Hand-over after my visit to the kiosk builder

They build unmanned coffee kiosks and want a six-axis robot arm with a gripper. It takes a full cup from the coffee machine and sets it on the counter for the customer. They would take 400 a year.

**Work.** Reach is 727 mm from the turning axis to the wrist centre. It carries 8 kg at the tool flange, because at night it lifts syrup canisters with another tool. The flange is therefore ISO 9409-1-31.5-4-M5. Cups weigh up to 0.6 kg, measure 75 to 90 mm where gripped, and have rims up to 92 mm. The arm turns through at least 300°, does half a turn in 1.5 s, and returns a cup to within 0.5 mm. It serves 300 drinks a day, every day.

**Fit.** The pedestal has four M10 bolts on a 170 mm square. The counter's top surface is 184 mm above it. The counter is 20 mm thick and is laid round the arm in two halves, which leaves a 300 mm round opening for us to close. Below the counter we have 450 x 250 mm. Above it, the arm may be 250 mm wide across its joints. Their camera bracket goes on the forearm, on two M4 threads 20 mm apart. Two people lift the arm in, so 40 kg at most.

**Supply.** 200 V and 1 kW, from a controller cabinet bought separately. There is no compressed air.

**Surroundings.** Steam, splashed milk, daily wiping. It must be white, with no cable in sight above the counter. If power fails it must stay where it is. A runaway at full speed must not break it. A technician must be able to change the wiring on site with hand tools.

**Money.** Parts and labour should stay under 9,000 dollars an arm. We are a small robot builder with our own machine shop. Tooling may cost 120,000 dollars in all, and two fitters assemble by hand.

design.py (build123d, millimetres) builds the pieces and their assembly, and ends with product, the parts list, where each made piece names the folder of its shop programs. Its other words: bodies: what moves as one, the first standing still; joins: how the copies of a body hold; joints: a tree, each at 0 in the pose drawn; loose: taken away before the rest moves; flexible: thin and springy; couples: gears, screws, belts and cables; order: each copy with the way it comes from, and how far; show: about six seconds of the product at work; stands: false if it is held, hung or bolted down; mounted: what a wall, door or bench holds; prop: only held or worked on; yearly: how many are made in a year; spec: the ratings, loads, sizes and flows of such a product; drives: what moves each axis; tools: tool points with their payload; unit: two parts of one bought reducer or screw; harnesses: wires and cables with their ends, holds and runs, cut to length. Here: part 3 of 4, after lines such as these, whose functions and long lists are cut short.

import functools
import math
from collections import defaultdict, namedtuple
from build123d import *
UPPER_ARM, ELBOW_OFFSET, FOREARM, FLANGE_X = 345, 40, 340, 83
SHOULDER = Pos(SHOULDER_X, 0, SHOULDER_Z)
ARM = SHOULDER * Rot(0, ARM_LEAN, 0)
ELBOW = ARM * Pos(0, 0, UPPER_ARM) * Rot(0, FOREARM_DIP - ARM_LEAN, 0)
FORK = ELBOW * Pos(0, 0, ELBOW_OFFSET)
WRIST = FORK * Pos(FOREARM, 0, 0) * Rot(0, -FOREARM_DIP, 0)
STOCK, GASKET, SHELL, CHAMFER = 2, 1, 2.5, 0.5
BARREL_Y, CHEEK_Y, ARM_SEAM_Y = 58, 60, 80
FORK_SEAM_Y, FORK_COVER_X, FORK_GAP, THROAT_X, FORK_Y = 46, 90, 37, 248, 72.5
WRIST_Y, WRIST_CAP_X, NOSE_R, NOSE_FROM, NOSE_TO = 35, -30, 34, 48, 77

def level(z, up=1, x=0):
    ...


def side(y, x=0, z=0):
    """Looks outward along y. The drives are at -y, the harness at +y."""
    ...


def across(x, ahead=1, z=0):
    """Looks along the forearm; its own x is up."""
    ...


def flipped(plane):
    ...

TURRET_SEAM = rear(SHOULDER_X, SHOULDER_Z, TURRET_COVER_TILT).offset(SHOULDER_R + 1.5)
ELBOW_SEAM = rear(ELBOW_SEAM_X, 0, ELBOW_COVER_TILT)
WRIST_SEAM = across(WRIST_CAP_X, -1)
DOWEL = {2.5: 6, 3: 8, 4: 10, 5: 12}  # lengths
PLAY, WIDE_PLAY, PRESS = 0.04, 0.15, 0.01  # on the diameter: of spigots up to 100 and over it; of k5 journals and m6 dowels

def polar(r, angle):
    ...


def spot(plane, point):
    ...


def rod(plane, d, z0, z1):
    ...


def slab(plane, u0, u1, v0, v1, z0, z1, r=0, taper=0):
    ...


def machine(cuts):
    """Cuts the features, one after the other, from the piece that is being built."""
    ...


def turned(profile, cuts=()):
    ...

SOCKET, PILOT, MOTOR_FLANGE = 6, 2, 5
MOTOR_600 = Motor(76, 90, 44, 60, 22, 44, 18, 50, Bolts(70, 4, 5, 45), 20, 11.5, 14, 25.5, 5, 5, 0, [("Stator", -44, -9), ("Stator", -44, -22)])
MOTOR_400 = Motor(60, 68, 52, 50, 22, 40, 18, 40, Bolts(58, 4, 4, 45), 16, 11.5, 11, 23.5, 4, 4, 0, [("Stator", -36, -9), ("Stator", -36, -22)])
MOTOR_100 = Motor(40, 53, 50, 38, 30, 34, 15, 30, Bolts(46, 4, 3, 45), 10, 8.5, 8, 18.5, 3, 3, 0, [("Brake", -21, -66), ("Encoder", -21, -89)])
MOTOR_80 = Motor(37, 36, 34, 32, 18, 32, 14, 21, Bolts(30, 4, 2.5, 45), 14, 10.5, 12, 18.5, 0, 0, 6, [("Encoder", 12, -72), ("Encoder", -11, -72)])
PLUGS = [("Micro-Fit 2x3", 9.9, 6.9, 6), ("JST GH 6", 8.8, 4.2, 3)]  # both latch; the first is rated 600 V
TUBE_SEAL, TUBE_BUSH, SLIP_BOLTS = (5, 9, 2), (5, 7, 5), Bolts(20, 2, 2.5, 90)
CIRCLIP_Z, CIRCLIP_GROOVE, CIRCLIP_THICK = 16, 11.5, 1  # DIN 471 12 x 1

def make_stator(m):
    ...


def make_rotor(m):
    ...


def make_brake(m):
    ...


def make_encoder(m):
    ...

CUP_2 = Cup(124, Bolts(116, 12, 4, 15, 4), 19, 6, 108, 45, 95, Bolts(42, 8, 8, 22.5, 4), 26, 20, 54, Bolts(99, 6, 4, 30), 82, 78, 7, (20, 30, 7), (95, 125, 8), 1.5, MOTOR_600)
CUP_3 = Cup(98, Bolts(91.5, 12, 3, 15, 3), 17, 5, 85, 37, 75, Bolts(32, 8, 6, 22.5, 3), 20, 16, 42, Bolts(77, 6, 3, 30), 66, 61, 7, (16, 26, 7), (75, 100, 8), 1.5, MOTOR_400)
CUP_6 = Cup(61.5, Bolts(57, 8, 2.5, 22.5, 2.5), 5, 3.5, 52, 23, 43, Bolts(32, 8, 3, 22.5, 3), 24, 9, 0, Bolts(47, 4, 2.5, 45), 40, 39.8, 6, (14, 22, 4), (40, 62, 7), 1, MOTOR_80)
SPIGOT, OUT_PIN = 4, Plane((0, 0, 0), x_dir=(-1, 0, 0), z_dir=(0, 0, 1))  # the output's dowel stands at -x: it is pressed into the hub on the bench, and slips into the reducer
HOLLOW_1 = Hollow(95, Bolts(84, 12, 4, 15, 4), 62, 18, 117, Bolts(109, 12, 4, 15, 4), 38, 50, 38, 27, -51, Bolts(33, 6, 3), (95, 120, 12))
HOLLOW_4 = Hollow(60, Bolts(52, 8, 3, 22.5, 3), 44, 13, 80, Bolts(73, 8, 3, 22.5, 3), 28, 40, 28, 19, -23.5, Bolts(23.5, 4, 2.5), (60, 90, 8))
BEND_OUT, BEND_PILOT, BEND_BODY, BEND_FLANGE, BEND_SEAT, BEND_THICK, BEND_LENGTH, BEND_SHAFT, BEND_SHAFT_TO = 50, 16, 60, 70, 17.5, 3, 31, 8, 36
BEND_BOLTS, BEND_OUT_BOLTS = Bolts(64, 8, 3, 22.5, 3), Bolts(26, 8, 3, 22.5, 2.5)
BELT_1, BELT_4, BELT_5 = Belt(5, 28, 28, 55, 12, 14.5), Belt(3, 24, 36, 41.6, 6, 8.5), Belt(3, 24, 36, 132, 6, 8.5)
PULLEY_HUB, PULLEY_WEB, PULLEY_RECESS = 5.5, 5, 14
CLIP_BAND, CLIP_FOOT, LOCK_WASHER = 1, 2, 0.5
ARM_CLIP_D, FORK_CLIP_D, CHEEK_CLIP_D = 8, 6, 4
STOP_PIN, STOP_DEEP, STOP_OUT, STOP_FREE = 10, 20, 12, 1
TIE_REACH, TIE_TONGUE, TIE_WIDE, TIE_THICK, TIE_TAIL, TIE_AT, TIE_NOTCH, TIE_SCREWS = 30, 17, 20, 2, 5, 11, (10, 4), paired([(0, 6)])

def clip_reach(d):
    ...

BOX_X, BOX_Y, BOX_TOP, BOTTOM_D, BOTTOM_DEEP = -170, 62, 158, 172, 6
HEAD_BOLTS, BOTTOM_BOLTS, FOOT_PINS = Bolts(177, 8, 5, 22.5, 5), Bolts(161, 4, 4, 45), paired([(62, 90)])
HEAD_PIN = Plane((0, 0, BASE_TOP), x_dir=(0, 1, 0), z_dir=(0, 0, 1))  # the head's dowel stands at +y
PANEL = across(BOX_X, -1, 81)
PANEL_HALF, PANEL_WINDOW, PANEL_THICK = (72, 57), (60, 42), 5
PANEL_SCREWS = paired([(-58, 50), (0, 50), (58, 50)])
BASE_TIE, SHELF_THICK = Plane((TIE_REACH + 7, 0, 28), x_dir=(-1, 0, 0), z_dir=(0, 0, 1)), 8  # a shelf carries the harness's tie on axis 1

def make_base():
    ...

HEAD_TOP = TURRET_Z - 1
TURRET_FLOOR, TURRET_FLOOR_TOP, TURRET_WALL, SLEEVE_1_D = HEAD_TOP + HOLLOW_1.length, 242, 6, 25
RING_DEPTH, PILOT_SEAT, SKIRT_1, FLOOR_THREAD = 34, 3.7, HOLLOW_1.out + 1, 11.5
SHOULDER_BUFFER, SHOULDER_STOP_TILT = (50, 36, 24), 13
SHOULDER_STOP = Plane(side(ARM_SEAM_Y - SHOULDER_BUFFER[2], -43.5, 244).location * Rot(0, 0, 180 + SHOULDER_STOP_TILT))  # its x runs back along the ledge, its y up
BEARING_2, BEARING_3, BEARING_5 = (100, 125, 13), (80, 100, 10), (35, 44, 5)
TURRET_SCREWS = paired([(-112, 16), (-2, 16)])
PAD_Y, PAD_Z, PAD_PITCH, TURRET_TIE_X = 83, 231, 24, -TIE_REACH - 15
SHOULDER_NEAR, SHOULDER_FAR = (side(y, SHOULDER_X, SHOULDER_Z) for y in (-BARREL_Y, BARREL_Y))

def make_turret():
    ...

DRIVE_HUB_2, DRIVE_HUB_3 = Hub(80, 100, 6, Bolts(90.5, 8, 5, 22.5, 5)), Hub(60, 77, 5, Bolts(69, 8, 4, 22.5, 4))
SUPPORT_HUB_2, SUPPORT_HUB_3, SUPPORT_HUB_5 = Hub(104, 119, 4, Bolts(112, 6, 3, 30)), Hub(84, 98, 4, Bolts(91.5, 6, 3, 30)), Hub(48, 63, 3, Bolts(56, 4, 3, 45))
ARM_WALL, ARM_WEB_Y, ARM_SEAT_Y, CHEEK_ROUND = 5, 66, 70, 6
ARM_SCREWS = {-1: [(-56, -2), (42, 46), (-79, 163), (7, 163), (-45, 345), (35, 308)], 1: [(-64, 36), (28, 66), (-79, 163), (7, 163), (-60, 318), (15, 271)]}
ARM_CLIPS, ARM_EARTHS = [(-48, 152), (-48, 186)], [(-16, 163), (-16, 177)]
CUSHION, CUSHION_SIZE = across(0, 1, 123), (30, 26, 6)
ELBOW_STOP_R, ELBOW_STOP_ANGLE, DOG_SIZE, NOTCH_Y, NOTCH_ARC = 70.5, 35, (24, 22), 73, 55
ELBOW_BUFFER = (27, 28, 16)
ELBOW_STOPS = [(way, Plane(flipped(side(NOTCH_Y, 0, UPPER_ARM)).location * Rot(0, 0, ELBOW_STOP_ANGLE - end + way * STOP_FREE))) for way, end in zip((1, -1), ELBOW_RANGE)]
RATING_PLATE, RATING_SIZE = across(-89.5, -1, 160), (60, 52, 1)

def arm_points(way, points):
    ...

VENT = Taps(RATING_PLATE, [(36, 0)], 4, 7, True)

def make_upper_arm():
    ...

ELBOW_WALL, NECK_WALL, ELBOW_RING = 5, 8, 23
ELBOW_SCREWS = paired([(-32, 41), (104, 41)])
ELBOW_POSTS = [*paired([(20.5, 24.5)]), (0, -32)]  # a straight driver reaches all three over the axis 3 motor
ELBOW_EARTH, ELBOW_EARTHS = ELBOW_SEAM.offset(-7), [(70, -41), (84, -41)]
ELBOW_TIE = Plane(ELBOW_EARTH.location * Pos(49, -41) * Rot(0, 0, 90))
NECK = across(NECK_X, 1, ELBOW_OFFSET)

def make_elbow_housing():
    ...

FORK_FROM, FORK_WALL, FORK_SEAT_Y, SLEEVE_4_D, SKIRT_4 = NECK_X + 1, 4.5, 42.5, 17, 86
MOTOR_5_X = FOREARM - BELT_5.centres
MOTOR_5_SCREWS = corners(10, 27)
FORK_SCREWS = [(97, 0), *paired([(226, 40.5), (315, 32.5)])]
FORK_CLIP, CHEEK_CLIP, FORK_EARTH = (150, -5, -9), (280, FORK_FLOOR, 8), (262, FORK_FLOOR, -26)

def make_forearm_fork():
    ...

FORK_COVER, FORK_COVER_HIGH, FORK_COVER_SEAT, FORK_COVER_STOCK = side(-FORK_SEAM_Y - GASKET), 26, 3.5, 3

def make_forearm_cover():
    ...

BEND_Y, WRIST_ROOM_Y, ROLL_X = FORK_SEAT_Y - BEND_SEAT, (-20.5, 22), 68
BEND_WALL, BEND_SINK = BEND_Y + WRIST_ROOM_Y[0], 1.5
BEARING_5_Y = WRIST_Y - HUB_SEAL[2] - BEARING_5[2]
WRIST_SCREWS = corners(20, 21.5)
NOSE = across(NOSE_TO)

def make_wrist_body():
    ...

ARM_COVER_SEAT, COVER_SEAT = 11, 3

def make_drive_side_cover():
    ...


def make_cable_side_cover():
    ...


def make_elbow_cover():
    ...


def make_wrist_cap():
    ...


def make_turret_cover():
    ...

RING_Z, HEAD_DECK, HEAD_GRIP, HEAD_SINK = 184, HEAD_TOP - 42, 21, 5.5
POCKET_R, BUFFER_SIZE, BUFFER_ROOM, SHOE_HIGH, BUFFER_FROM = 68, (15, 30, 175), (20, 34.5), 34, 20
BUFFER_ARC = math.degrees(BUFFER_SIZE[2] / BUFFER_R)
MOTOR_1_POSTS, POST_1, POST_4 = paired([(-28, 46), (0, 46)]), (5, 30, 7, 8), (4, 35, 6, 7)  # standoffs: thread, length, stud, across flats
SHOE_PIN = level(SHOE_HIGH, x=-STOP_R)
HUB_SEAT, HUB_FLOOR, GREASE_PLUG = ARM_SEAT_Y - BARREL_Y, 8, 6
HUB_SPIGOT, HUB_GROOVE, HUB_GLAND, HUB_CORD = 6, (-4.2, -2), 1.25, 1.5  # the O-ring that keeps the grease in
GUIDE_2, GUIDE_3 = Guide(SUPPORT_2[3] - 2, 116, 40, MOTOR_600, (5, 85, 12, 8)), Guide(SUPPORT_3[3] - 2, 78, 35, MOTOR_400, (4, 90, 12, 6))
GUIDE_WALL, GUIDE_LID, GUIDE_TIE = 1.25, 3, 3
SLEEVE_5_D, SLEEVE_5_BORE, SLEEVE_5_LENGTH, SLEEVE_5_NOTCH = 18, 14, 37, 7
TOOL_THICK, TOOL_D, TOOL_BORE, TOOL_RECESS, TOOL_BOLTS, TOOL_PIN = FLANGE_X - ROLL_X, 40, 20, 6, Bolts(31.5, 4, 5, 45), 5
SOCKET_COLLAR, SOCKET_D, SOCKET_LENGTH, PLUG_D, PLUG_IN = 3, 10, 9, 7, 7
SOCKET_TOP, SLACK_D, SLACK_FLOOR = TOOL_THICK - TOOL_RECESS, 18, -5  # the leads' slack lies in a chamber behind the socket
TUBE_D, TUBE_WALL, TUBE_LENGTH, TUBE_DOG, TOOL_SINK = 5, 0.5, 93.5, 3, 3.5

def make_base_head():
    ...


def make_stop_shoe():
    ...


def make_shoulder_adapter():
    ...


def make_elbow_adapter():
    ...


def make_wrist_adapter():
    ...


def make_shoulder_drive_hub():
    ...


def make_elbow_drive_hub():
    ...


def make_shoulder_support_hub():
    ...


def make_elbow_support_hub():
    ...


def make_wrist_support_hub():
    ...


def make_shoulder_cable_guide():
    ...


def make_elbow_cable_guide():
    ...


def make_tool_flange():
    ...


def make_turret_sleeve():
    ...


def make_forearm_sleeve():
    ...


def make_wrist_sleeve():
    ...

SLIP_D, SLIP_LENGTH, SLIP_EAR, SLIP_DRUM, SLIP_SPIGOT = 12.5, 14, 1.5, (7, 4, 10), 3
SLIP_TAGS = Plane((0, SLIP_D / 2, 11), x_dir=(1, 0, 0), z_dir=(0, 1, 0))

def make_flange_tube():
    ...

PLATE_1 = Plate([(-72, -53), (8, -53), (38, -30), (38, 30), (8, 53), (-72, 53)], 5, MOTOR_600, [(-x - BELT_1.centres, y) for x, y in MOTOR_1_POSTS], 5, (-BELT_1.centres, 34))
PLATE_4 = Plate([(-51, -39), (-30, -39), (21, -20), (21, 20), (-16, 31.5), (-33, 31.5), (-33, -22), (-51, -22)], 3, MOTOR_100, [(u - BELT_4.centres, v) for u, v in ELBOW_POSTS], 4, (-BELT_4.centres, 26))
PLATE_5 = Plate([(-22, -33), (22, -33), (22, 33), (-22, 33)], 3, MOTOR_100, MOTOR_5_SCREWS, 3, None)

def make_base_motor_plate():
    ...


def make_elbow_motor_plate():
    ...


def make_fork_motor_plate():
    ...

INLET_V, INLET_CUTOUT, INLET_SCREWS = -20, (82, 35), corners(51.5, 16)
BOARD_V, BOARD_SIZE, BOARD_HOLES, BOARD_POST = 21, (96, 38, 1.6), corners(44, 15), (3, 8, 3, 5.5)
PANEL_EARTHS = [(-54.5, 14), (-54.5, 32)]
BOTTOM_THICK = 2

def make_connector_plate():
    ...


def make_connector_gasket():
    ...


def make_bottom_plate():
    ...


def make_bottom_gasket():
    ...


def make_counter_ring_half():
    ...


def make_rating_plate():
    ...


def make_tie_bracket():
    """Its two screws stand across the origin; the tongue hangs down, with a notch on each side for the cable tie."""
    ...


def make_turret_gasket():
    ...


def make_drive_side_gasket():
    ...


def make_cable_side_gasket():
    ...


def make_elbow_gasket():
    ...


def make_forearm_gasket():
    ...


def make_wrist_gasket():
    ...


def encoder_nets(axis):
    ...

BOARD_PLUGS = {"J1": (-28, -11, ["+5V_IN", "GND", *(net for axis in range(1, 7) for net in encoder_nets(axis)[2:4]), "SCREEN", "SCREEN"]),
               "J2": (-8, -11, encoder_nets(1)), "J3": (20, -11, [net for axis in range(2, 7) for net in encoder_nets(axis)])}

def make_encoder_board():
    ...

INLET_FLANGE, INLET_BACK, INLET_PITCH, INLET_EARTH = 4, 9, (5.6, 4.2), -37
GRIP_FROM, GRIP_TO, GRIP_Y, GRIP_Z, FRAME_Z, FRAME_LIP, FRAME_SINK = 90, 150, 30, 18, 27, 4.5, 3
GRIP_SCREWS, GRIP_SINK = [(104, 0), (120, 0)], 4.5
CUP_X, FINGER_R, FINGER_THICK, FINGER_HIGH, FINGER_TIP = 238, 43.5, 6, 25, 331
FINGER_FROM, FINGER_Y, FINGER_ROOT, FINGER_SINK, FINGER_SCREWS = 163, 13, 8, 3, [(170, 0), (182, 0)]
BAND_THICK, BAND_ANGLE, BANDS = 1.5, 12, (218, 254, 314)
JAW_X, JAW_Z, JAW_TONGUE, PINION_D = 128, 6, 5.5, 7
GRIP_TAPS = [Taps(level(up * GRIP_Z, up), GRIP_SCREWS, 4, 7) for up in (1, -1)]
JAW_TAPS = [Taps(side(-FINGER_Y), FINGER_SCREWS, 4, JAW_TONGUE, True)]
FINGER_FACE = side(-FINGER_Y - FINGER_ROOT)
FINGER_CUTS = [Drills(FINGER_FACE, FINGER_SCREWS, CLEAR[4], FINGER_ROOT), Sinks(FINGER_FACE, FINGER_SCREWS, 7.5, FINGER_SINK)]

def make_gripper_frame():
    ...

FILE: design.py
def jaw_guide(y0, y1, play):
    return [slab(Plane.XY, JAW_X - play, GRIP_TO, y0, y1, -JAW_Z - play, JAW_Z + play), slab(Plane.XY, JAW_X + 8 - play, JAW_X + 13 + play, y0, y1, -JAW_Z - 1.5 - play, JAW_Z + 1.5 + play)]


def make_gripper_body():
    with BuildPart() as piece:
        add(slab(Plane.XY, GRIP_FROM, GRIP_TO, 1 - GRIP_Y, GRIP_Y - 1, -GRIP_Z, GRIP_Z))
        add(jaw_guide(-GRIP_Y, GRIP_Y, 0.03), mode=Mode.SUBTRACT)
        mouth = FLANGE_X - TOOL_RECESS + 0.3  # the plug meets the tool socket as the body slides into its frame
        add([rod(across(0), 11, mouth, GRIP_FROM), rod(across(mouth), PLUG_D, -PLUG_IN, 0)])
        add([rod(across(JAW_X), PINION_D + PLAY, -8, 0), rod(across(JAW_X), 19, -30.05, -7.95)], mode=Mode.SUBTRACT)
        for way in (-1, 1):
            with BuildSketch(side(way * GRIP_Y)):
                with Locations(((GRIP_FROM + JAW_X) / 2, 0)):
                    Rectangle(JAW_X - GRIP_FROM, 4.5)  # sensor groove
                with Locations((JAW_X - 2, 11.5), (JAW_X - 2, -11.5), (GRIP_TO - 4.5, -11.5 * way)):
                    Circle(2.4)
            extrude(amount=-5, mode=Mode.SUBTRACT)
        machine(GRIP_TAPS)
    return piece.part


def make_gripper_pinion():
    """With its rotor"""
    with BuildPart() as piece:
        add([rod(across(JAW_X), PINION_D, -8, 7), rod(across(JAW_X), 18, -30, -8)])
    return piece.part


def make_gripper_jaw():
    """The two sliders pass each other, one above the other, so each is guided over the body's whole width."""
    with BuildPart() as piece:
        add([*jaw_guide(2 - GRIP_Y, GRIP_Y, 0), slab(Plane.XY, GRIP_TO, GRIP_TO + 1, -FINGER_Y - FINGER_ROOT, JAW_TONGUE - FINGER_Y, 0, JAW_Z)])
        split(bisect_by=level(0.3))
        add(slab(Plane.XY, JAW_X, JAW_X + 8, -GRIP_Y, GRIP_Y, 0, PINION_D / 2 + PLAY), mode=Mode.SUBTRACT)  # leaves the rack
        add(slab(Plane.XY, GRIP_TO + 1, FINGER_FROM - 0.1, -FINGER_Y - FINGER_ROOT, JAW_TONGUE - FINGER_Y, -JAW_Z, JAW_Z))
        add(slab(Plane.XY, GRIP_TO + 1, FINGER_FROM + 25, -FINGER_Y, JAW_TONGUE - FINGER_Y, -JAW_Z, JAW_Z))
        machine(JAW_TAPS)
    return piece.part


def make_finger():
    outside = FINGER_R + FINGER_THICK
    with BuildPart() as piece:
        with BuildSketch(level(-FINGER_HIGH / 2, x=CUP_X)) as plan:
            Circle(outside)
            Polygon((0, -FINGER_Y), (-80, -FINGER_Y), (-80, -80), (80, -80), polar(80, FINGER_TIP), polar(35, FINGER_TIP), align=None, mode=Mode.INTERSECT)
            with Locations((FINGER_FROM - CUP_X, -FINGER_Y)):
                Rectangle(40, FINGER_ROOT, align=(Align.MIN, Align.MAX))
            Circle(FINGER_R, mode=Mode.SUBTRACT)
            fillet(plan.vertices().sort_by_distance((-outside, -FINGER_Y - FINGER_ROOT))[0], 6.5)
            fillet(plan.vertices().sort_by(Axis.X)[-2:], 2)
        extrude(amount=FINGER_HIGH)
        machine(FINGER_CUTS)
    return piece.part


def make_finger_band():
    with BuildPart() as piece:
        with BuildSketch(Plane.XZ), Locations((FINGER_R + FINGER_THICK / 2, 0)):
            RectangleRounded(FINGER_THICK + 2 * BAND_THICK, FINGER_HIGH + 2 * BAND_THICK, BAND_THICK)
            Rectangle(FINGER_THICK, FINGER_HIGH, mode=Mode.SUBTRACT)
        revolve(axis=Axis.Z, revolution_arc=BAND_ANGLE)
    return piece.part


def make_cup():
    return turned([(0, -71), (28.5, -71), (45.8, 34), (47.5, 34), (47.5, 36), (45.3, 36), (27.8, -70.2), (0, -70.2)])


# ---------------------------------------------------------------- where each copy stands, in the order of assembly
# Cap screws are of class 12.9, button screws of stainless A2-70. They are set with thread locker, which also seals the through threads; cover screws have a nylon patch.
# Torques in N m, into aluminium: M2.5 0.7, M3 1.3, M4 3.2, M5 6; into steel: M2.5 1.1, M3 2, M4 4.5, M5 9, M6 15, M8 37; on a cover's bush: M3 0.6, M4 1.5.
# Other button screws, and the screws in the motor plates' slots: M3 1, M4 2.2, M5 4.5, M6 7; on a nylon clip or the board: M3 0.3.
PLACES, BODIES, JOINS = defaultdict(list), defaultdict(list, base=[]), []
CAP, BUTTON = "Cap screw", "Button screw"
STANDARDS = {CAP: "ISO4762", BUTTON: "ISO7380"}
FLIP = Rot(180, 0, 0)


def up(z):
    return Pos(0, 0, z)


def heading(frame, way=(0, 0, 1)):
    return [round(v, 6) for v in (frame * Pos(*way)).position - frame.position]


def point(frame, *at):
    return [round(v, 3) for v in (frame * Pos(*(at or (0, 0, 0)))).position]


def stand(name, body, frame):
    PLACES[name].append(frame)
    BODIES[body].append(f"{name}-{len(PLACES[name])}")
    return BODIES[body][-1]


def put(name, body, *frames, way=(0, 0, 1), travel=40, join=None):
    """One step: copies of a piece, which come along way of their own frame."""
    names = [stand(name, body, frame) for frame in frames]
    JOINS.extend([copy, *join] for copy in names if join)
    return {"put": names, "from": heading(frames[0], way), "travel": travel}


def unit(parts, frame, way=(0, 0, 1), travel=100):
    """One step for the parts (name, body) of a bought unit; a part that stands turned adds its own frame."""
    return {"put": [stand(*(*part, frame)[:3]) for part in parts], "from": heading(frame, way), "travel": travel}


def screws(d, length, body, frame, points=((0, 0),), kind=CAP):
    return put(f"{kind} M{d}x{length}", body, *(frame * Pos(*p) for p in points), travel=length + 1)


def led(step, *moves):
    """The same step for a piece that is led in round a corner."""
    return {"put": step["put"], "path": [[round(v * step["travel"], 3) for v in step["from"]], *moves]}


def group(name, steps, *moves):
    way = {"path": list(moves)} if len(moves) > 1 else {"from": list(Vector(moves[0]).normalized()), "travel": round(Vector(moves[0]).length)}
    return [{"group": name, "steps": steps}, {"put": [f"@{name}"], **way}]


DOWN = (0, 0, -1)


def motor(size, body, rotor, frame, travel=100):
    return unit([(f"Stator {size}", body), (f"Rotor {size}", rotor), (f"Brake {size}", body), (f"Encoder {size}", body)], frame, DOWN, travel)


def cup_reducer(axis, fixed, moving, frame, *output):
    return unit([(f"Axis {axis} circular spline", fixed), (f"Axis {axis} roller bearing", fixed), (f"Axis {axis} flexspline", moving, *output), (f"Axis {axis} wave generator", f"rotor {axis}")], frame)


def belted_reducer(axis, fixed, moving, frame, way, *output):
    return unit([(f"Axis {axis} circular spline", fixed), (f"Axis {axis} flexspline", moving, *output), (f"Axis {axis} wave generator", f"input {axis}")], frame, way)


def bearing(number, fixed, moving, frame, housing, hub=None):
    """Pressed into its housing, and onto its hub unless it floats."""
    JOINS.extend([f"Bearing {number} {race} ring-1", seat, "press"] for race, seat in (("outer", housing), ("inner", hub)) if seat)
    return unit([(f"Bearing {number} outer ring", fixed), (f"Bearing {number} inner ring", moving)], frame, travel=40)


def dowel(bolts, body, face, seat):
    """Pressed half its length into that face of the seat."""
    length = DOWEL[bolts.pin]
    return put(f"Dowel {bolts.pin}x{length}", body, face * Pos(bolts.pcd / 2, 0, -length / 2), travel=length, join=(seat, "press"))


def shaft_end(d, body, end):
    """Washer and screw draw a hub against its shaft's shoulder."""
    return [put(f"End washer M{d}", body, end * up(0.5)), screws(d, 12, body, end * up(2.5)) if d > 3 else screws(d, 8, body, end * up(2.5), kind=BUTTON)]


def small_motor(name, body, rotor, plate, frame):
    m = MOTOR_100
    return [put(f"{name} motor plate", body, plate), motor("100 W", body, rotor, frame), screws(3, 8, body, frame * up(-MOTOR_FLANGE) * FLIP, m.bolts.points),
            put("Motor pulley 3GT", rotor, frame * up(m.shoulder + PULLEY_HUB)), *shaft_end(m.end_screw, rotor, frame * up(m.shaft_to))]


def tie_bracket(body, frame):
    """Stands on the face at frame, its tongue up."""
    return [put("Tie bracket", body, frame * up(TIE_THICK) * FLIP, way=DOWN, travel=18), screws(3, 8, body, frame * up(TIE_THICK), TIE_SCREWS)]


def clip(d, body, frame):
    """Sprung over the laid harness, then screwed shut."""
    return [put(f"Clip {d}", body, frame, travel=20), screws(3, 8, body, frame * up(CLIP_FOOT))]


def earth_point(body, frame):
    """The ring terminal, 0.8 thick, lies between washer and head."""
    return [put("Earth lock washer", body, frame), screws(4, 6, body, frame * up(LOCK_WASHER + 0.8))]


def stuck(seal, body, seam, link):
    return put(seal, body, seam, join=(f"{link}-1", "glue"))


def bushes(d, length, body, collar, points, cover):
    return put(f"Cover bush M{d}x{length}", body, *(collar * Pos(*p) for p in points), travel=length + 2, join=(cover, "press"))


def spacers(d, length, body, seam, points, cover):
    """Bushes pressed into a metal cover from below."""
    return bushes(d, length, body, seam * up(GASKET) * FLIP, [(u, -v) for u, v in points], cover)


def belt(axis, body, frame):
    """Hooked over both pulleys while the motor's plate is still loose."""
    return {"put": [stand(f"Axis {axis} belt", body, frame)], "in_place": "threaded"}


def covered(cover, seal, body, link, seam, frame, d, length, seat, points, kind, *moves):
    """A plastic cover; moves lead it in round a corner."""
    collar = seam * up(GASKET + seat)
    shell = group(cover.lower(), [put(cover, body, frame), bushes(d, GASKET + seat, body, collar, points, f"{cover}-1")], heading(seam, (0, 0, 30)), *moves)
    steps = [stuck(seal, body, seam, link), screws(d, length, body, collar * up(GASKET), points, kind)]
    first, last = (led({**step, "travel": 35}, *moves) for step in steps) if moves else steps
    return [first, *shell, last]


def fork_covered(copy, fork):
    seam = fork * side(-FORK_SEAM_Y).location
    collar = seam * up(GASKET + FORK_COVER_SEAT)
    return [stuck("Forearm gasket", "forearm", seam, "Forearm fork"),
            *group(f"forearm cover {copy}", [put("Forearm cover", "forearm", fork), bushes(3, GASKET + FORK_COVER_SEAT, "forearm", collar, FORK_SCREWS, f"Forearm cover-{copy}")], heading(seam, (0, 0, 40))),
            screws(3, 10, "forearm", collar * up(GASKET), FORK_SCREWS, BUTTON)]


def hollow_joint(axis, h, drive, fixed, moving, frame, housing, sleeve, lengths):
    """Sleeve, reducer, seal and pulley go on the moving link, from the fixed link's side."""
    wheel = frame * up(h.shaft_from) * FLIP
    return [put(sleeve, moving, frame * up(h.length + PILOT_SEAT), way=DOWN, join=(housing, "press")), dowel(h.out_bolts, moving, frame * up(h.length) * FLIP, housing),
            belted_reducer(axis, fixed, moving, frame, DOWN), screws(h.out_bolts.d, lengths[0], moving, frame * up(h.fixed_to) * FLIP, h.out_bolts.points),
            put(f"Axis {axis} lip seal", moving, frame * up(1.5), way=DOWN, travel=60, join=(housing, "press")),
            put(f"Axis {axis} pulley", f"input {axis}", wheel), screws(h.pulley_bolts.d, lengths[1], f"input {axis}", wheel * up(drive.face), h.pulley_bolts.points)]


def cup_cartridge(axis, c, name, fixed, frame, arm_z, housing):
    back, output = frame * up(-c.length), ARM * side(-BARREL_Y, 0, arm_z).location
    return [dowel(c.bolts, fixed, frame * up(-c.seat), housing), *group(f"{name.lower()} reducer", [
        put(f"{name} adapter", fixed, back), put(f"Axis {axis} oil seal", fixed, back * up(SPIGOT - c.seal[2]), join=(f"{name} adapter-1", "press")),
        put(f"Axis {axis} O-ring", fixed, back * up(0.4 * c.cord)), cup_reducer(axis, fixed, "upper arm", frame, output),
        screws(c.back_bolts.d, 6 + 2 * c.back_bolts.d, fixed, back * up(-c.adapter) * FLIP, c.back_bolts.points)], heading(frame, (0, 0, 70))),
        screws(c.bolts.d, 4 * c.bolts.d, fixed, frame * up(c.thick - c.seat), c.bolts.points), put(f"Axis {axis} lip seal", fixed, frame * FLIP, way=DOWN, join=(housing, "press"))]


def cheek_joint(axis, c, name, size, fixed, servo, arm_z, drive, support, guide):
    """With the upper arm in place: the motor through the far cheek, then both hubs and the cable guide."""
    m, near, far = c.motor, ARM * side(-BARREL_Y, 0, arm_z).location, ARM * side(BARREL_Y, 0, arm_z).location
    ears, (d, post, *_) = servo * up(-MOTOR_FLANGE) * FLIP, guide.post
    return [motor(size, fixed, f"rotor {axis}", servo, 130), screws(d, 12, fixed, ears, m.bolts.points[1::2]),
            put(f"Standoff M{d}x{post}", fixed, *(ears * Pos(*p) * Rot(0, 0, 15) for p in m.bolts.points[::2]), travel=110),
            *shaft_end(m.end_screw, f"rotor {axis}", servo * up(m.shaft_to)),
            dowel(drive.bolts, "upper arm", near * up(HUB_SEAT), "Upper arm-1"),
            *group(f"{name.lower()} hub", [put(f"{name} drive hub", "upper arm", near), dowel(c.out_bolts, "upper arm", near * flipped(OUT_PIN).location, f"{name} drive hub-1"),
                                           put(f"Axis {axis} hub O-ring", "upper arm", near * up(sum(HUB_GROOVE) / 2), way=DOWN)], heading(near, (0, 0, 40))),
            screws(c.out_bolts.d, 4 + 2 * c.out_bolts.d, "upper arm", near * up(HUB_FLOOR), c.out_bolts.points),
            screws(drive.bolts.d, 6 + 2 * drive.bolts.d, "upper arm", near * up(HUB_SEAT + drive.thick), drive.bolts.points),
            screws(GREASE_PLUG, 8, "upper arm", near * up(HUB_FLOOR), kind=BUTTON),  # grease plug
            put(f"{name} support hub", "upper arm", far), screws(3, 12, "upper arm", far * up(HUB_SEAT + support.thick), support.bolts.points),
            put(f"{name} cable guide", fixed, ears * up(post), travel=50), screws(d, 2 + 2 * d, fixed, ears * up(post + GUIDE_LID), m.bolts.points[::2], BUTTON)]


AXIS_1, AXIS_2, AXIS_3 = up(HEAD_TOP), SHOULDER_NEAR.location, ELBOW * side(-BARREL_Y).location
AXIS_4, AXIS_5, AXIS_6 = ELBOW * NECK.location, FORK * side(-BEND_Y, FOREARM).location, WRIST * across(ROLL_X).location
SERVO_1 = Pos(-BELT_1.centres, 0, HEAD_DECK - POST_1[1] - PLATE_1.thick)
SERVO_2 = AXIS_2 * up(-CUP_2.length - CUP_2.adapter)
SERVO_3 = AXIS_3 * up(-CUP_3.length - CUP_3.adapter)
SERVO_4 = AXIS_4 * Pos(BELT_4.centres, 0, -NECK_WALL - POST_4[1] - PLATE_4.thick)
SERVO_5 = FORK * side(-FORK_SEAT_Y, MOTOR_5_X).location * Rot(0, 0, 180)
SERVO_6 = AXIS_6 * up(-CUP_6.length - CUP_6.adapter)
FRAME_4, FRAME_5 = SERVO_4 * Rot(0, 0, 90), SERVO_5 * Rot(0, 0, 180)  # these motors stand turned on their plates, with their sockets toward the harness
SLIP_RING, SLEEVE_5 = SERVO_6 * up(-MOTOR_80.length) * FLIP, WRIST * side(BEARING_5_Y).location
SHOE_AT = up(HEAD_TOP - BUFFER_ROOM[1])
PANEL_AT, BOTTOM, TOOL = PANEL.location * up(GASKET), level(BOTTOM_DEEP, -1).location, WRIST * across(FLANGE_X).location
BOARD_AT, INLET_AT = PANEL_AT * Pos(4, BOARD_V, -BOARD_POST[1]) * FLIP, PANEL_AT * Pos(0, INLET_V, PANEL_THICK)
JAWS = {"near jaw": WRIST, "far jaw": WRIST * FLIP}

ORDER = [
    put("Base", "base", Pos()), dowel(HEAD_BOLTS, "base", HEAD_PIN.location, "Base-1"), *tie_bracket("base", BASE_TIE.location),

    # Axis 1 is built on the bench, where its belt is tensioned in plain view, and is then lowered into the base
    *group("turret", [
        put("Turret", "turret", Pos()), *hollow_joint(1, HOLLOW_1, BELT_1, "base", "turret", AXIS_1, "Turret-1", "Turret sleeve", (30, 20)),
        *group("base head", [
            put("Base head", "base", Pos()), dowel(HOLLOW_1.fixed_bolts, "base", AXIS_1, "Base head-1"),
            put("Stop buffer", "base", *(SHOE_AT * Rot(0, 0, 180 + turn) for turn in (BUFFER_FROM, -BUFFER_FROM - BUFFER_ARC)), join=("Base head-1", "rests")),
            *group("stop", [put("Stop shoe", "base", SHOE_AT, join=("Base head-1", "rests")),
                            put("Stop pin", "base", SHOE_AT * SHOE_PIN.location * up(-STOP_DEEP), travel=25, join=("Stop shoe-1", "press"))], (0, 0, 45))], (0, 0, -100)),
        screws(4, 30, "base", up(HEAD_TOP - HEAD_GRIP) * FLIP, HOLLOW_1.fixed_bolts.points), put("Standoff M5x30", "base", *(Pos(*p, HEAD_DECK) * FLIP for p in MOTOR_1_POSTS)),
        *group("base motor", [
            put("Base motor plate", "base", SERVO_1 * Rot(0, 0, 180)), motor("600 W", "base", "rotor 1", SERVO_1), screws(5, 10, "base", SERVO_1 * up(-MOTOR_FLANGE) * FLIP, MOTOR_600.bolts.points),
            put("Motor pulley 5M", "rotor 1", SERVO_1 * up(MOTOR_600.shoulder)), *shaft_end(MOTOR_600.end_screw, "rotor 1", SERVO_1 * up(MOTOR_600.shaft_to))], (0, 0, -50)),
        belt(1, "base", AXIS_1 * up(HOLLOW_1.shaft_from - BELT_1.face) * Rot(0, 0, 180)), screws(5, 12, "base", up(SERVO_1.position.Z) * FLIP, MOTOR_1_POSTS),
        *(led(step, (65, 0, 60), (0, 90, 0)) for step in tie_bracket("turret", Pos(TURRET_TIE_X, 0, TURRET_FLOOR_TOP)))], (0, 0, 22), (20, 0, 0), (0, 0, 150)),
    *(led(screws(5, 20, "base", Pos(x, y, RING_Z - HEAD_SINK)), (0, 0, 8), (x, y, 0)) for x, y in HEAD_BOLTS.points),

    # Axis 2
    *cup_cartridge(2, CUP_2, "Shoulder", "turret", AXIS_2, 0, "Turret-1"),
    put("Shoulder buffer", "turret", SHOULDER_STOP.location * Pos(0, SHOULDER_BUFFER[1] / 2), join=("Turret-1", "glue")),
    bearing(6820, "turret", "upper arm", SHOULDER_FAR.location * up(-BEARING_2[2]), "Turret-1", "Shoulder support hub-1"),
    *group("upper arm", [
        put("Upper arm", "upper arm", ARM), put("Stop cushion", "upper arm", ARM * CUSHION.location, join=("Upper arm-1", "glue")),
        put("Elbow buffer", "upper arm", *(ARM * plane.location * Pos(ELBOW_STOP_R, way * (DOG_SIZE[1] + ELBOW_BUFFER[1]) / 2) for way, plane in ELBOW_STOPS), join=("Upper arm-1", "glue")),
        put("Rating plate", "upper arm", ARM * RATING_PLATE.location, join=("Upper arm-1", "glue")),
        screws(4, 6, "upper arm", ARM * RATING_PLATE.location, VENT.points, BUTTON)], heading(ARM, (0, 0, 150))),  # vent plug
    *cheek_joint(2, CUP_2, "Shoulder", "600 W", "turret", SERVO_2, 0, DRIVE_HUB_2, SUPPORT_HUB_2, GUIDE_2),

    *group("elbow", [
        put("Elbow housing", "elbow", ELBOW), dowel(HOLLOW_4.fixed_bolts, "elbow", AXIS_4, "Elbow housing-1"),
        *group("forearm", [
            # Axis 5
            put("Forearm fork", "forearm", FORK), put("Wrist body", "wrist", WRIST, way=heading(WRIST.inverse() * FORK, (1, 0, 0)), travel=90),
            dowel(BEND_BOLTS, "forearm", AXIS_5 * up(BEND_SEAT), "Forearm fork-1"), dowel(BEND_OUT_BOLTS, "wrist", WRIST * side(-BEND_Y).location, "Wrist body-1"),
            put("Axis 5 lip seal", "forearm", FORK * side(-FORK_GAP, FOREARM).location, join=("Forearm fork-1", "press")),
            belted_reducer(5, "forearm", "wrist", AXIS_5, (0, 0, 1), WRIST * side(-BEND_Y).location),
            screws(3, 8, "forearm", AXIS_5 * up(BEND_SEAT + BEND_THICK), BEND_BOLTS.points),
            screws(3, 8, "wrist", WRIST * flipped(side(WRIST_ROOM_Y[0] - BEND_SINK)).location, BEND_OUT_BOLTS.points),
            put("Wrist sleeve", "wrist", SLEEVE_5, join=("Wrist body-1", "press")),
            bearing(6707, "wrist", "forearm", WRIST * side(BEARING_5_Y).location, "Wrist body-1"),
            put("Axis 5 hub seal", "wrist", WRIST * side(WRIST_Y).location * FLIP, way=DOWN, join=("Wrist body-1", "press")),
            put("Wrist support hub", "forearm", FORK * side(WRIST_Y, FOREARM).location), screws(3, 8, "forearm", FORK * side(FORK_SEAT_Y + 3, FOREARM).location, SUPPORT_HUB_5.bolts.points),
            put("Axis 5 pulley", "input 5", AXIS_5 * up(BEND_LENGTH + 0.5)), *shaft_end(3, "input 5", AXIS_5 * up(BEND_SHAFT_TO)),
            *group("fork motor", small_motor("Fork", "forearm", "rotor 5", SERVO_5, FRAME_5), heading(SERVO_5, (0, 0, 120))),
            belt(5, "forearm", AXIS_5 * up(BEND_LENGTH + 0.5) * Rot(0, 0, 180)), screws(3, 8, "forearm", SERVO_5 * up(PLATE_5.thick), MOTOR_5_SCREWS),

            # Axis 6: the wave generator sits on the shaft's flat, between its shoulder and a circlip, and the reducer goes over it
            dowel(CUP_6.bolts, "wrist", AXIS_6 * up(-CUP_6.seat), "Wrist body-1"),
            *group("wrist drive", [
                put("Wrist adapter", "wrist", AXIS_6 * up(-CUP_6.length)),
                put("Axis 6 oil seal", "wrist", AXIS_6 * up(SPIGOT - CUP_6.length - CUP_6.seal[2]), join=("Wrist adapter-1", "press")), motor("80 W", "wrist", "rotor 6", SERVO_6),
                screws(2.5, 10, "wrist", AXIS_6 * up(-CUP_6.length), MOTOR_80.bolts.points),
                put("Tube seal", "rotor 6", SERVO_6 * up(MOTOR_80.shaft_to - TUBE_SEAL[2]), join=("Rotor 80 W-1", "press")),
                put("Tube bush", "wrist", SLIP_RING * FLIP, way=DOWN, join=("Encoder 80 W-1", "press")),
                put("Axis 6 wave generator", "rotor 6", AXIS_6), put("Circlip", "rotor 6", SERVO_6 * up(CIRCLIP_Z) * Rot(0, 0, 180)),
                put("Axis 6 O-ring", "wrist", AXIS_6 * up(0.4 * CUP_6.cord - CUP_6.length)),
                unit([("Axis 6 circular spline", "wrist"), ("Axis 6 roller bearing", "wrist"), ("Axis 6 flexspline", "flange")], AXIS_6),
                screws(2.5, 10, "wrist", SERVO_6 * FLIP, CUP_6.back_bolts.points)], heading(AXIS_6, (0, 0, 130))),
            screws(2.5, 10, "wrist", AXIS_6 * up(CUP_6.thick - CUP_6.seat), CUP_6.bolts.points),
            *group("tool flange", [put("Tool flange", "flange", AXIS_6), dowel(CUP_6.out_bolts, "flange", AXIS_6 * flipped(OUT_PIN).location, "Tool flange-1"),
                                   put("Dowel 5x12", "flange", TOOL * Pos(TOOL_BOLTS.pcd / 2, 0, -7), join=("Tool flange-1", "press")),
                                   put("Axis 6 hub O-ring", "flange", AXIS_6 * up(sum(HUB_GROOVE) / 2), way=DOWN),
                                   put("Flange tube", "flange", AXIS_6 * up(SLACK_FLOOR), way=DOWN, join=("Tool flange-1", "glue"))], heading(AXIS_6, (0, 0, 115))),
            screws(3, 16, "flange", TOOL * up(-TOOL_SINK), CUP_6.out_bolts.points),
            # The slip ring follows from behind, its leads first. They come out of the flange far enough to be soldered to the socket, which winds them up with one turn as it goes in
            unit([("Slip ring stator", "wrist"), ("Slip ring rotor", "flange")], SLIP_RING, travel=30), screws(2.5, 6, "wrist", SLIP_RING * up(SLIP_EAR), SLIP_BOLTS.points),
            put("Tool socket", "flange", AXIS_6 * up(SOCKET_TOP), join=("Tool flange-1", "press")),
            put("Axis 6 lip seal", "wrist", WRIST * NOSE.location * FLIP, way=DOWN, join=("Wrist body-1", "press")),

            # Axis 4
            *hollow_joint(4, HOLLOW_4, BELT_4, "elbow", "forearm", AXIS_4, "Forearm fork-1", "Forearm sleeve", (25, 12))], heading(AXIS_4, (0, 0, 50))),
        screws(3, 14, "elbow", AXIS_4 * up(-NECK_WALL) * FLIP, HOLLOW_4.fixed_bolts.points),
        put("Standoff M4x35", "elbow", *(AXIS_4 * Pos(*p, -NECK_WALL) * FLIP for p in ELBOW_POSTS), travel=10),
        *group("elbow motor", small_motor("Elbow", "elbow", "rotor 4", SERVO_4, FRAME_4), heading(SERVO_4, (0, 0, -130))),
        belt(4, "elbow", AXIS_4 * up(HOLLOW_4.shaft_from - BELT_4.face)), screws(4, 10, "elbow", SERVO_4 * FLIP, [(u, -v) for u, v in PLATE_4.slots]),

        # The wrist's harness goes in while the forearm lies on the bench
        *tie_bracket("elbow", ELBOW * ELBOW_TIE.location),
        *(step for at in ELBOW_EARTHS for step in earth_point("elbow", ELBOW * spot(ELBOW_EARTH, at).location)), *earth_point("forearm", FORK * Pos(*FORK_EARTH) * Rot(-90, 0, 0)),
        *clip(FORK_CLIP_D, "forearm", FORK * Pos(*FORK_CLIP) * Rot(-90, 0, 180)), *clip(CHEEK_CLIP_D, "forearm", FORK * Pos(*CHEEK_CLIP) * Rot(-90, 0, 180)),

        # Axis 3
        *cup_cartridge(3, CUP_3, "Elbow", "elbow", AXIS_3, UPPER_ARM, "Elbow housing-1"),
        bearing(6816, "elbow", "upper arm", ELBOW * side(BARREL_Y - BEARING_3[2]).location, "Elbow housing-1", "Elbow support hub-1")], heading(ARM, (0, 0, 130))),
    *cheek_joint(3, CUP_3, "Elbow", "400 W", "elbow", SERVO_3, UPPER_ARM, DRIVE_HUB_3, SUPPORT_HUB_3, GUIDE_3),

    # The arm's harness is laid into the open cheek and clipped. Its ends hang out of the base, and are put into the connector plate before that is closed
    *(step for x, z in ARM_EARTHS for step in earth_point("upper arm", ARM * side(ARM_WEB_Y, x, z).location)),

    *(step for x, z in ARM_CLIPS for step in clip(ARM_CLIP_D, "upper arm", ARM * Pos(x, ARM_WEB_Y, z) * Rot(-90, 0, -90))),
    stuck("Connector gasket", "base", PANEL.location, "Base"),
    *group("connector plate", [
        put("Connector plate", "base", PANEL_AT), bushes(4, GASKET + PANEL_THICK, "base", PANEL_AT * up(PANEL_THICK), PANEL_SCREWS, "Connector plate-1"),
        put("Inlet socket", "base", INLET_AT), screws(4, 8, "base", INLET_AT * up(INLET_FLANGE), INLET_SCREWS),
        *(step for at in PANEL_EARTHS for step in earth_point("base", PANEL_AT * Pos(*at) * FLIP)),
        put("Standoff M3x8", "base", *(BOARD_AT * Pos(*p, -BOARD_POST[1]) for p in BOARD_HOLES)), put("Encoder board", "base", BOARD_AT),
        screws(3, 5, "base", BOARD_AT * up(BOARD_SIZE[2]), BOARD_HOLES)], (-50, 0, 0)),
    screws(4, 14, "base", PANEL_AT * up(PANEL_THICK + GASKET), PANEL_SCREWS),

    # Gripper
    put("Gripper frame", "flange", WRIST, way=(1, 0, 0)),
    screws(5, 12, "flange", WRIST * across(GRIP_FROM - FRAME_SINK).location, TOOL_BOLTS.points, BUTTON),
    {"put": [stand("Gripper body", "flange", WRIST), stand("Gripper pinion", "pinion", WRIST), *(stand("Gripper jaw", body, jaw) for body, jaw in JAWS.items())], "from": heading(TOOL), "travel": 75},
    *(screws(4, 10, "flange", WRIST * level(way * (FRAME_Z - GRIP_SINK), way).location, GRIP_SCREWS) for way in (1, -1)),
    *(step for k, (body, jaw) in enumerate(JAWS.items(), 1) for step in (
        put("Finger", body, jaw, way=(0, -1, 0)), screws(4, 10, body, jaw * FINGER_FACE.location * up(-FINGER_SINK), FINGER_SCREWS),
        {"put": put("Finger band", body, *(jaw * Pos(CUP_X, 0) * Rot(0, 0, a) for a in BANDS), join=(f"Finger-{k}", "press"))["put"], "in_place": "threaded"})),  # stretched on

    # Covers
    stuck("Bottom gasket", "base", BOTTOM, "Base"),
    *group("bottom plate", [put("Bottom plate", "base", BOTTOM * up(GASKET)), spacers(4, 1.8, "base", BOTTOM, BOTTOM_BOLTS.points, "Bottom plate-1")], (0, 0, -40)),
    screws(4, 10, "base", BOTTOM * up(GASKET + BOTTOM_THICK), BOTTOM_BOLTS.points, BUTTON),
    *covered("Turret cover", "Turret gasket", "turret", "Turret", TURRET_SEAM.location, TURRET_SEAM.location * up(GASKET), 4, 12, COVER_SEAT, TURRET_SCREWS, BUTTON),
    *(step for way, name in ((-1, "Drive side"), (1, "Cable side")) for step in
      covered(f"{name} cover", f"{name} gasket", "upper arm", "Upper arm", ARM * side(way * ARM_SEAM_Y).location, ARM, 4, 20, ARM_COVER_SEAT, arm_points(way, ARM_SCREWS[way]), BUTTON)),
    *covered("Elbow cover", "Elbow gasket", "elbow", "Elbow housing", ELBOW * ELBOW_SEAM.location, ELBOW * ELBOW_SEAM.location * up(GASKET), 4, 12, COVER_SEAT, ELBOW_SCREWS, CAP),
    *fork_covered(1, FORK), *fork_covered(2, FORK * FLIP),
    *covered("Wrist cap", "Wrist gasket", "wrist", "Wrist body", WRIST * WRIST_SEAM.location, WRIST * WRIST_SEAM.location * up(GASKET), 3, 10, COVER_SEAT, WRIST_SCREWS, CAP, (0, 0, -120)),
    *(put("Counter ring half", "base", up(RING_Z) * Rot(0, 0, turn), way=(0, -1, 0), travel=100) for turn in (0, 180)),
    put("Cup", "cup", WRIST * Pos(CUP_X, 0), travel=100)]


# ---------------------------------------------------------------- wiring
# Drivers, supplies and the two-channel stop circuit stand in the controller cabinet, whose cable ends at the inlet socket.
#   U, V, W 1-6   200 V from one driver an axis; 4.4, 4.4, 2.5, 0.9, 0.9 and 0.8 A, three times that at peaks; harnesses Axis 1, Arm and Wrist
#   BRAKE 1-6     24 V, 0.3 A each, from the brake relays; on the motor's plug
#   +5V_IN        5 V, 0.6 A, by harness Encoder link to the board; through its 1 A fuse to the six encoders
#   VBAT          3.6 V from the board's lithium cell, through its 0.1 A fuse, to the encoders' turn counters
#   SD 1-6        each encoder's data pair, through the board to its driver
#   +24V, RS485   24 V, 0.85 A, and the gripper's commands; harnesses Arm and Wrist, the slip ring, harness Tool
#   SCREEN        from each encoder's case to the screen of the cabinet's cable
#   PE            from the inlet's leading contact to the connector plate; from there stud to stud to upper arm, elbow housing and forearm; and to each motor's frame
# A stop takes away motor power and the brakes' 24 V, and the brakes' springs hold each axis.
# No jacketed cable crosses a joint: all wires are single, fine-stranded and rated 600 V. Each data line is a differential twisted pair, and each motor's phases are twisted together.
# They lie loose and greased: they twist along axes 1 and 4, by about 800 degrees a metre, and coil like a clock spring round axes 2, 3 and 5.
# Loops in the base let the connector plate come out for a change of cell or board.
FLEX = "PTFE flex 600 V"
PHASES = {1: (20, 4.4), 2: (20, 4.4), 3: (22, 2.5), 4: (26, 0.9), 5: (26, 0.9), 6: (26, 0.8)}
BOND = f"AWG18 {FLEX} green-yellow"
SERVOS = {1: (MOTOR_600, "600 W-1", SERVO_1), 2: (MOTOR_600, "600 W-2", SERVO_2), 3: (MOTOR_400, "400 W-1", SERVO_3),
          4: (MOTOR_100, "100 W-2", FRAME_4), 5: (MOTOR_100, "100 W-1", FRAME_5), 6: (MOTOR_80, "80 W-1", SERVO_6)}
# The slip ring's ways 1 to 4, for its stator and its rotor alike: net, colour, amps, and the pin of the M8 socket
SLIP_WAYS = [("+24V", "brown", 0.85, 1), ("0V", "blue", 0.85, 3), ("RS485_A", "white", 0.02, 2), ("RS485_B", "black", 0.02, 4)]
ALONG, FINE, PAIR = (1, 0, 0), f"AWG28 {FLEX}", f"twisted pair AWG28 {FLEX}"


def socket(on, by, mouth, **more):
    return {"on": on, "by": by, "at": point(mouth), "out": heading(mouth), "row": heading(mouth, ALONG), **more}


def contacts(*rows):
    back = INLET_AT * up(-INLET_BACK) * FLIP
    pins = [point(back, (5.5 - row) * INLET_PITCH[0], (k - 2.5) * INLET_PITCH[1], 0) for row in rows for k in range(6)]
    return {**socket("Inlet socket-1", "ferrule", back), "at": [sum(v) / len(pins) for v in zip(*pins)], "pins": {str(k): p for k, p in enumerate(pins, 1)}}


def motor_ends(*axes):
    return {f"{name}{axis}": socket(f"{part} {copy}", plug[0], frame * mouth.location) for axis in axes for m, copy, frame in [SERVOS[axis]]
            for name, (part, *_), mouth, plug in zip(("motor", "encoder"), m.sockets, m.mouths, PLUGS)}


def motor_wires(axes, start, first=0, end=None):
    """Six wires an axis, from the pin after first of start onward; to the motors, or all to one plug."""
    wires = []
    for row, axis in enumerate(axes):
        gauge, amps = PHASES[axis]
        cores = [*((f"{phase}{axis}", gauge, colour, amps) for phase, colour in zip("UVW", ("red", "white", "blue"))), ("PE", 20, "green-yellow", 0),
                 (f"BRAKE{axis}+", 26, "orange", 0.3), (f"BRAKE{axis}-", 26, "grey", 0.3)]
        wires += [[net, f"{start}.{first + 6 * row + pin}", f"{end}.{6 * row + pin}" if end else f"motor{axis}.{pin}", f"AWG{size} {FLEX} {colour}", load]
                  for pin, (net, size, colour, load) in enumerate(cores, 1)]
    return wires


def encoder_wires(axes, start, first=0, end=None):
    cores = [(f"{FINE} red", 0.1), (f"{FINE} black", 0.1), (f"{PAIR} blue", 0.02), (f"{PAIR} white", 0.02), (f"{FINE} orange", 0.00005), (f"{FINE} grey", 0)]
    return [[net, f"{start}.{first + 6 * row + pin}", f"{end}.{6 * row + pin}" if end else f"encoder{axis}.{pin}", *core]
            for row, axis in enumerate(axes) for pin, (net, core) in enumerate(zip(encoder_nets(axis), cores), 1)]


def gripper_wires(start, first, end, last=0):
    return [[net, f"{start}.{first + way}", f"{end}.{last + way}", f"{PAIR if way > 2 else f'AWG26 {FLEX}'} {colour}", amps] for way, (net, colour, amps, _) in enumerate(SLIP_WAYS, 1)]


def tied(copy, bundle):
    frame = PLACES["Tie bracket"][copy - 1]
    return {"tie": f"Tie bracket-{copy}", "at": point(frame, TIE_REACH + TIE_THICK + bundle / 2, 0, -TIE_AT), "along": heading(frame)}


def guided(name):
    frame = PLACES[f"{name} cable guide"][0]
    return {"tie": f"{name} cable guide-1", "at": point(frame, GUIDE_TIE, 0, GUIDE_LID + ARM_CLIP_D / 2), "along": heading(frame, ALONG)}


def through(frame, *places):
    return [point(frame, *at) for at in places]


def clipped(d, copy=1):
    frame = PLACES[f"Clip {d}"][copy - 1]
    return {"by": f"Clip {d}-{copy}", "after": f"Clip {d}-{copy}", "at": point(frame, 0, clip_reach(d), d / 2 + CLIP_BAND + 0.2), "along": heading(frame, ALONG)}


def breakout(frame, at, along):
    return {"at": point(frame, *at), "along": heading(frame, along)}


def earth_ring(copy, out):
    frame = PLACES["Earth lock washer"][copy - 1]
    return {"on": f"Earth lock washer-{copy}", "by": "ring M4", "at": point(frame, 0, 0, LOCK_WASHER), "out": out, "row": heading(frame)}


def parting(way, other):
    """One half of the two plug pairs under the elbow cover, where the forearm comes off and the axis 4 belt goes over the harness."""
    return {name: {"by": by, "body": "elbow", "at": point(ELBOW, -80, -8, z), "out": [0, way, 0], "row": heading(ELBOW, ALONG), "mates": f"{other}.{name}", "fitted_in_place": way > 0}
            for name, by, z in (("power", "Micro-Fit 2x6", 34), ("signal", "Micro-Fit 2x9", 20))}


HARNESSES = [
    {"name": "Tool", "after": "Tool socket-1",
     "ends": {"ring": socket("Slip ring rotor-1", "lead", SLIP_RING * up(-SLIP_SPIGOT) * FLIP, pitch=0.9),
              "socket": socket("Gripper body-1", "M8 4", AXIS_6 * up(SOCKET_TOP - SOCKET_LENGTH) * FLIP, drawn="Tool socket-1", fitted_in_place=True, after="Gripper body-1")},
     "runs": [["ring", 135, *through(AXIS_6, (0, 0, -7), (4, 1, -3.3), (5, 5, -2), (0, 7, 1), (-7, 0, 3), (0, -7, 1), (4, -4, -2)), "socket"]],
     "wires": [[net, f"ring.{way}", f"socket.{pin}", f"AWG26 PTFE {colour}", amps] for way, (net, colour, amps, pin) in enumerate(SLIP_WAYS, 1)]},
    {"name": "Wrist", "after": "Earth lock washer-3",
     "ends": {**parting(-1, "Arm"), **motor_ends(5, 6), "ring": socket("Slip ring stator-1", "solder", SLIP_RING * SLIP_TAGS.location, pitch=1.2),
              "elbow earth": earth_ring(2, heading(ELBOW, (0, 1, 0))), "fork earth": earth_ring(3, heading(FORK, (-1, 0, 0)))},
     "holds": {"neck": tied(3, FORK_CLIP_D), "forearm": clipped(FORK_CLIP_D), "fork": breakout(FORK, (166, 38, 8), (0, 0.8, 0.6)), "cheek": clipped(CHEEK_CLIP_D),
               "sleeve": {"tie": "Wrist sleeve-1", **breakout(SLEEVE_5, ((SLEEVE_5_D + CHEEK_CLIP_D) / 2, 0, SLEEVE_5_LENGTH - SLEEVE_5_NOTCH / 2), (0, 1, 0))},
               "wrist": breakout(WRIST, (-22, 18.5, 7), (-1, 0, 0))},
     "runs": [["power", 75, point(ELBOW, -88, -14, 52), "neck"], ["signal", 90, "neck"], ["elbow earth", 70, "neck"],
              ["neck", 235, *through(FORK, (25, 0, 0), (112, 0, 0)), "forearm", 51, "fork"], ["forearm", 45, "motor5"], ["forearm", 70, "encoder5"], ["fork", 105, "fork earth"],
              ["fork", 130, point(FORK, 208, 50, 26), "cheek", 186, *through(FORK, (310, 50, 20), (342, 51, 22), (361, 51, 0), (340, 52, -20), (322, 55, 0), (335, 59, 14)),
               "sleeve", 80, *through(WRIST, (7, 59, -11), (0, 59, -6), (0, 48, 0), (-1, 26, 2)), "wrist"],
              ["wrist", 50, "motor6"], ["wrist", 65, *through(WRIST, (-42, 15, 12), (-52, 0, 2)), "encoder6"], ["wrist", 28, "ring"]],
     "wires": [*motor_wires([5, 6], "power"), ["PE", "elbow earth.1", "fork earth.1", BOND], *encoder_wires([5, 6], "signal"), *gripper_wires("signal", 12, "ring")]},
    {"name": "Arm", "after": "Earth lock washer-5",
     "ends": {"inlet": contacts(1, 2, 3, 4, 5, 7), "board": {"board": "Encoder board-1", "ref": "J3"}, **motor_ends(2, 3, 4), **parting(1, "Wrist"),
              "plate earth": earth_ring(7, [0, 0, 1]), "earth in": earth_ring(4, heading(ARM, DOWN)), "earth out": earth_ring(5, heading(ARM)), "elbow earth": earth_ring(1, heading(ELBOW, (0, 1, 0)))},
     "holds": {"box": breakout(Pos(), (-112, 0, 62), (0.5, 0, -0.866)), "base": tied(1, 9), "floor": tied(2, 9), "turret": breakout(SHOULDER, (-74, 10, -22), (0, 0, 1)),
               "shoulder": guided("Shoulder"), "lower": clipped(ARM_CLIP_D), "upper": clipped(ARM_CLIP_D, 2), "elbow": guided("Elbow"), "housing": breakout(ELBOW, (-62, 26, 0), (-0.9, -0.4, 0))},
     "runs": [["inlet", 70, "box"], ["board", 75, "box"], ["plate earth", 115, "box"],
              ["box", 158, [-85, 12, 27], [-45, 14, 18], [-14, 4, 18], "base", 235, [0, 0, 130], [0, 0, 225], "floor", 70, [-30, 4, 278], "turret"],
              ["turret", 45, "motor2"], ["turret", 38, "encoder2"],
              ["turret", 136, *through(SHOULDER, (-52, 28, 4), (-37, 50, 0), (-29, 78, 0)), "shoulder",
               326, *through(SHOULDER, (27, 93, -20), (5, 93, -43), (-30, 94, -36), (-44, 96, 0), (-22, 92, 55)), "lower", 35, "upper",
               252, *through(ARM, (-60, 78, 220), (-66, 86, 256), (-25, 90, 272), (16, 92, 286), (33, 91, 322)), "elbow", 106, *through(ELBOW, (-29, 70, 0), (-31, 44, 0)), "housing"],
              ["lower", 40, "earth in"], ["upper", 40, "earth out"],
              ["housing", 45, "motor3"], ["housing", 80, point(ELBOW, -80, 10, -18), point(ELBOW, -70, -8, -15), "encoder3"], ["housing", 100, "motor4"], ["housing", 100, "encoder4"], ["housing", 55, "power"], ["housing", 42, "signal"],
              ["housing", 110, "elbow earth"]],
     "wires": [*motor_wires([2, 3, 4], "inlet"), *motor_wires([5, 6], "inlet", 18, "power"), ["PE", "plate earth.1", "earth in.1", BOND], ["PE", "earth out.1", "elbow earth.1", BOND],
               *encoder_wires([2, 3, 4], "board"), *encoder_wires([5, 6], "board", 18, "signal"), *gripper_wires("inlet", 30, "signal", 12)]},
    {"name": "Axis 1", "after": "Earth lock washer-5",
     "ends": {"inlet": contacts(0), "board": {"board": "Encoder board-1", "ref": "J2"}, **motor_ends(1)},
     "holds": {"fork": breakout(Pos(), (-130, 0, 118), ALONG)},
     "runs": [["inlet", 40, "fork"], ["board", 65, "fork"], ["fork", 115, [-110, -35, 130], [-128, -35, 112], "motor1"], ["fork", 115, [-108, 25, 128], [-118, 42, 112], [-122, 22, 97], "encoder1"]],
     "wires": [*motor_wires([1], "inlet"), *encoder_wires([1], "board")]},
    {"name": "Earth", "after": "Encoder board-1",
     "ends": {"inlet": socket("Inlet socket-1", "ferrule", INLET_AT * Pos(INLET_EARTH, 0, -INLET_BACK) * FLIP), "plate": earth_ring(6, [0, -1, 0])},
     "runs": [["inlet", 50, "plate"]], "wires": [["PE", "inlet.1", "plate.1", "1.5 mm2 flex green-yellow"]]},
    {"name": "Encoder link", "after": "Encoder board-1",
     "ends": {"inlet": contacts(8, 9, 10), "board": {"board": "Encoder board-1", "ref": "J1"}},
     "runs": [{"via": ["inlet", 70, "board"], "cover": "twisted"}],
     "wires": [[net, f"inlet.{pin}", f"board.{pin}", *([f"AWG22 {('black', 'red')[pin % 2]}", 0.6] if pin < 3 else ["AWG26 grey"] if net == "SCREEN" else [f"AWG26 {('white', 'blue')[pin % 2]}", 0.02])]
               for pin, net in enumerate(BOARD_PLUGS["J1"][2], 1)]},
]


def copies(name, piece):
    return [place * piece for place in PLACES[name]]


if __name__ == "__main__":
    assembly = Compound(children=[
        *copies("Base", make_base()),  # Base
        *copies("Turret", make_turret()),  # Turret
        *copies("Upper arm", make_upper_arm()),  # Upper arm
        *copies("Elbow housing", make_elbow_housing()),  # Elbow housing
        *copies("Forearm fork", make_forearm_fork()),  # Forearm fork
        *copies("Forearm cover", make_forearm_cover()),  # Forearm cover
        *copies("Wrist body", make_wrist_body()),  # Wrist body
        *copies("Drive side cover", make_drive_side_cover()),  # Drive side cover
        *copies("Cable side cover", make_cable_side_cover()),  # Cable side cover
        *copies("Turret cover", make_turret_cover()),  # Turret cover
        *copies("Elbow cover", make_elbow_cover()),  # Elbow cover
        *copies("Wrist cap", make_wrist_cap()),  # Wrist cap
        *copies("Base head", make_base_head()),  # Base head
        *copies("Shoulder adapter", make_shoulder_adapter()),  # Shoulder adapter
        *copies("Elbow adapter", make_elbow_adapter()),  # Elbow adapter
        *copies("Wrist adapter", make_wrist_adapter()),  # Wrist adapter
        *copies("Shoulder cable guide", make_shoulder_cable_guide()),  # Shoulder cable guide
        *copies("Elbow cable guide", make_elbow_cable_guide()),  # Elbow cable guide
        *copies("Gripper frame", make_gripper_frame()),  # Gripper frame
        *copies("Shoulder drive hub", make_shoulder_drive_hub()),  # Shoulder drive hub
        *copies("Elbow drive hub", make_elbow_drive_hub()),  # Elbow drive hub
        *copies("Shoulder support hub", make_shoulder_support_hub()),  # Shoulder support hub
        *copies("Elbow support hub", make_elbow_support_hub()),  # Elbow support hub
        *copies("Wrist support hub", make_wrist_support_hub()),  # Wrist support hub
        *copies("Stop shoe", make_stop_shoe()),  # Stop shoe
        *copies("Tool flange", make_tool_flange()),  # Tool flange
        *copies("Flange tube", make_flange_tube()),  # Flange tube
        *copies("Counter ring half", make_counter_ring_half()),  # Counter ring half
        *copies("Tie bracket", make_tie_bracket()),  # Tie bracket
        *copies("Base motor plate", make_base_motor_plate()),  # Base motor plate
        *copies("Elbow motor plate", make_elbow_motor_plate()),  # Elbow motor plate
        *copies("Fork motor plate", make_fork_motor_plate()),  # Fork motor plate
        *copies("Connector plate", make_connector_plate()),  # Connector plate
        *copies("Bottom plate", make_bottom_plate()),  # Bottom plate
        *copies("Rating plate", make_rating_plate()),  # Rating plate
        *copies("Turret sleeve", make_turret_sleeve()),  # Turret sleeve
        *copies("Forearm sleeve", make_forearm_sleeve()),  # Forearm sleeve
        *copies("Wrist sleeve", make_wrist_sleeve()),  # Wrist sleeve
        *copies("Finger", make_finger()),  # Finger
        *copies("Connector gasket", make_connector_gasket()),  # Connector gasket
        *copies("Bottom gasket", make_bottom_gasket()),  # Bottom gasket
        *copies("Turret gasket", make_turret_gasket()),  # Turret gasket
        *copies("Drive side gasket", make_drive_side_gasket()),  # Drive side gasket
        *copies("Cable side gasket", make_cable_side_gasket()),  # Cable side gasket
        *copies("Elbow gasket", make_elbow_gasket()),  # Elbow gasket
        *copies("Forearm gasket", make_forearm_gasket()),  # Forearm gasket
        *copies("Wrist gasket", make_wrist_gasket()),  # Wrist gasket
        *copies("Encoder board", make_encoder_board()),  # Encoder board
        *copies("Stator 600 W", make_stator(MOTOR_600)),  # Stator 600 W
        *copies("Rotor 600 W", make_rotor(MOTOR_600)),  # Rotor 600 W
        *copies("Brake 600 W", make_brake(MOTOR_600)),  # Brake 600 W
        *copies("Encoder 600 W", make_encoder(MOTOR_600)),  # Encoder 600 W
        *copies("Stator 400 W", make_stator(MOTOR_400)),  # Stator 400 W
        *copies("Rotor 400 W", make_rotor(MOTOR_400)),  # Rotor 400 W
        *copies("Brake 400 W", make_brake(MOTOR_400)),  # Brake 400 W
        *copies("Encoder 400 W", make_encoder(MOTOR_400)),  # Encoder 400 W
        *copies("Stator 100 W", make_stator(MOTOR_100)),  # Stator 100 W
        *copies("Rotor 100 W", make_rotor(MOTOR_100)),  # Rotor 100 W
        *copies("Brake 100 W", make_brake(MOTOR_100)),  # Brake 100 W
        *copies("Encoder 100 W", make_encoder(MOTOR_100)),  # Encoder 100 W
        *copies("Stator 80 W", make_stator(MOTOR_80)),  # Stator 80 W
        *copies("Rotor 80 W", make_rotor(MOTOR_80)),  # Rotor 80 W
        *copies("Brake 80 W", make_brake(MOTOR_80)),  # Brake 80 W
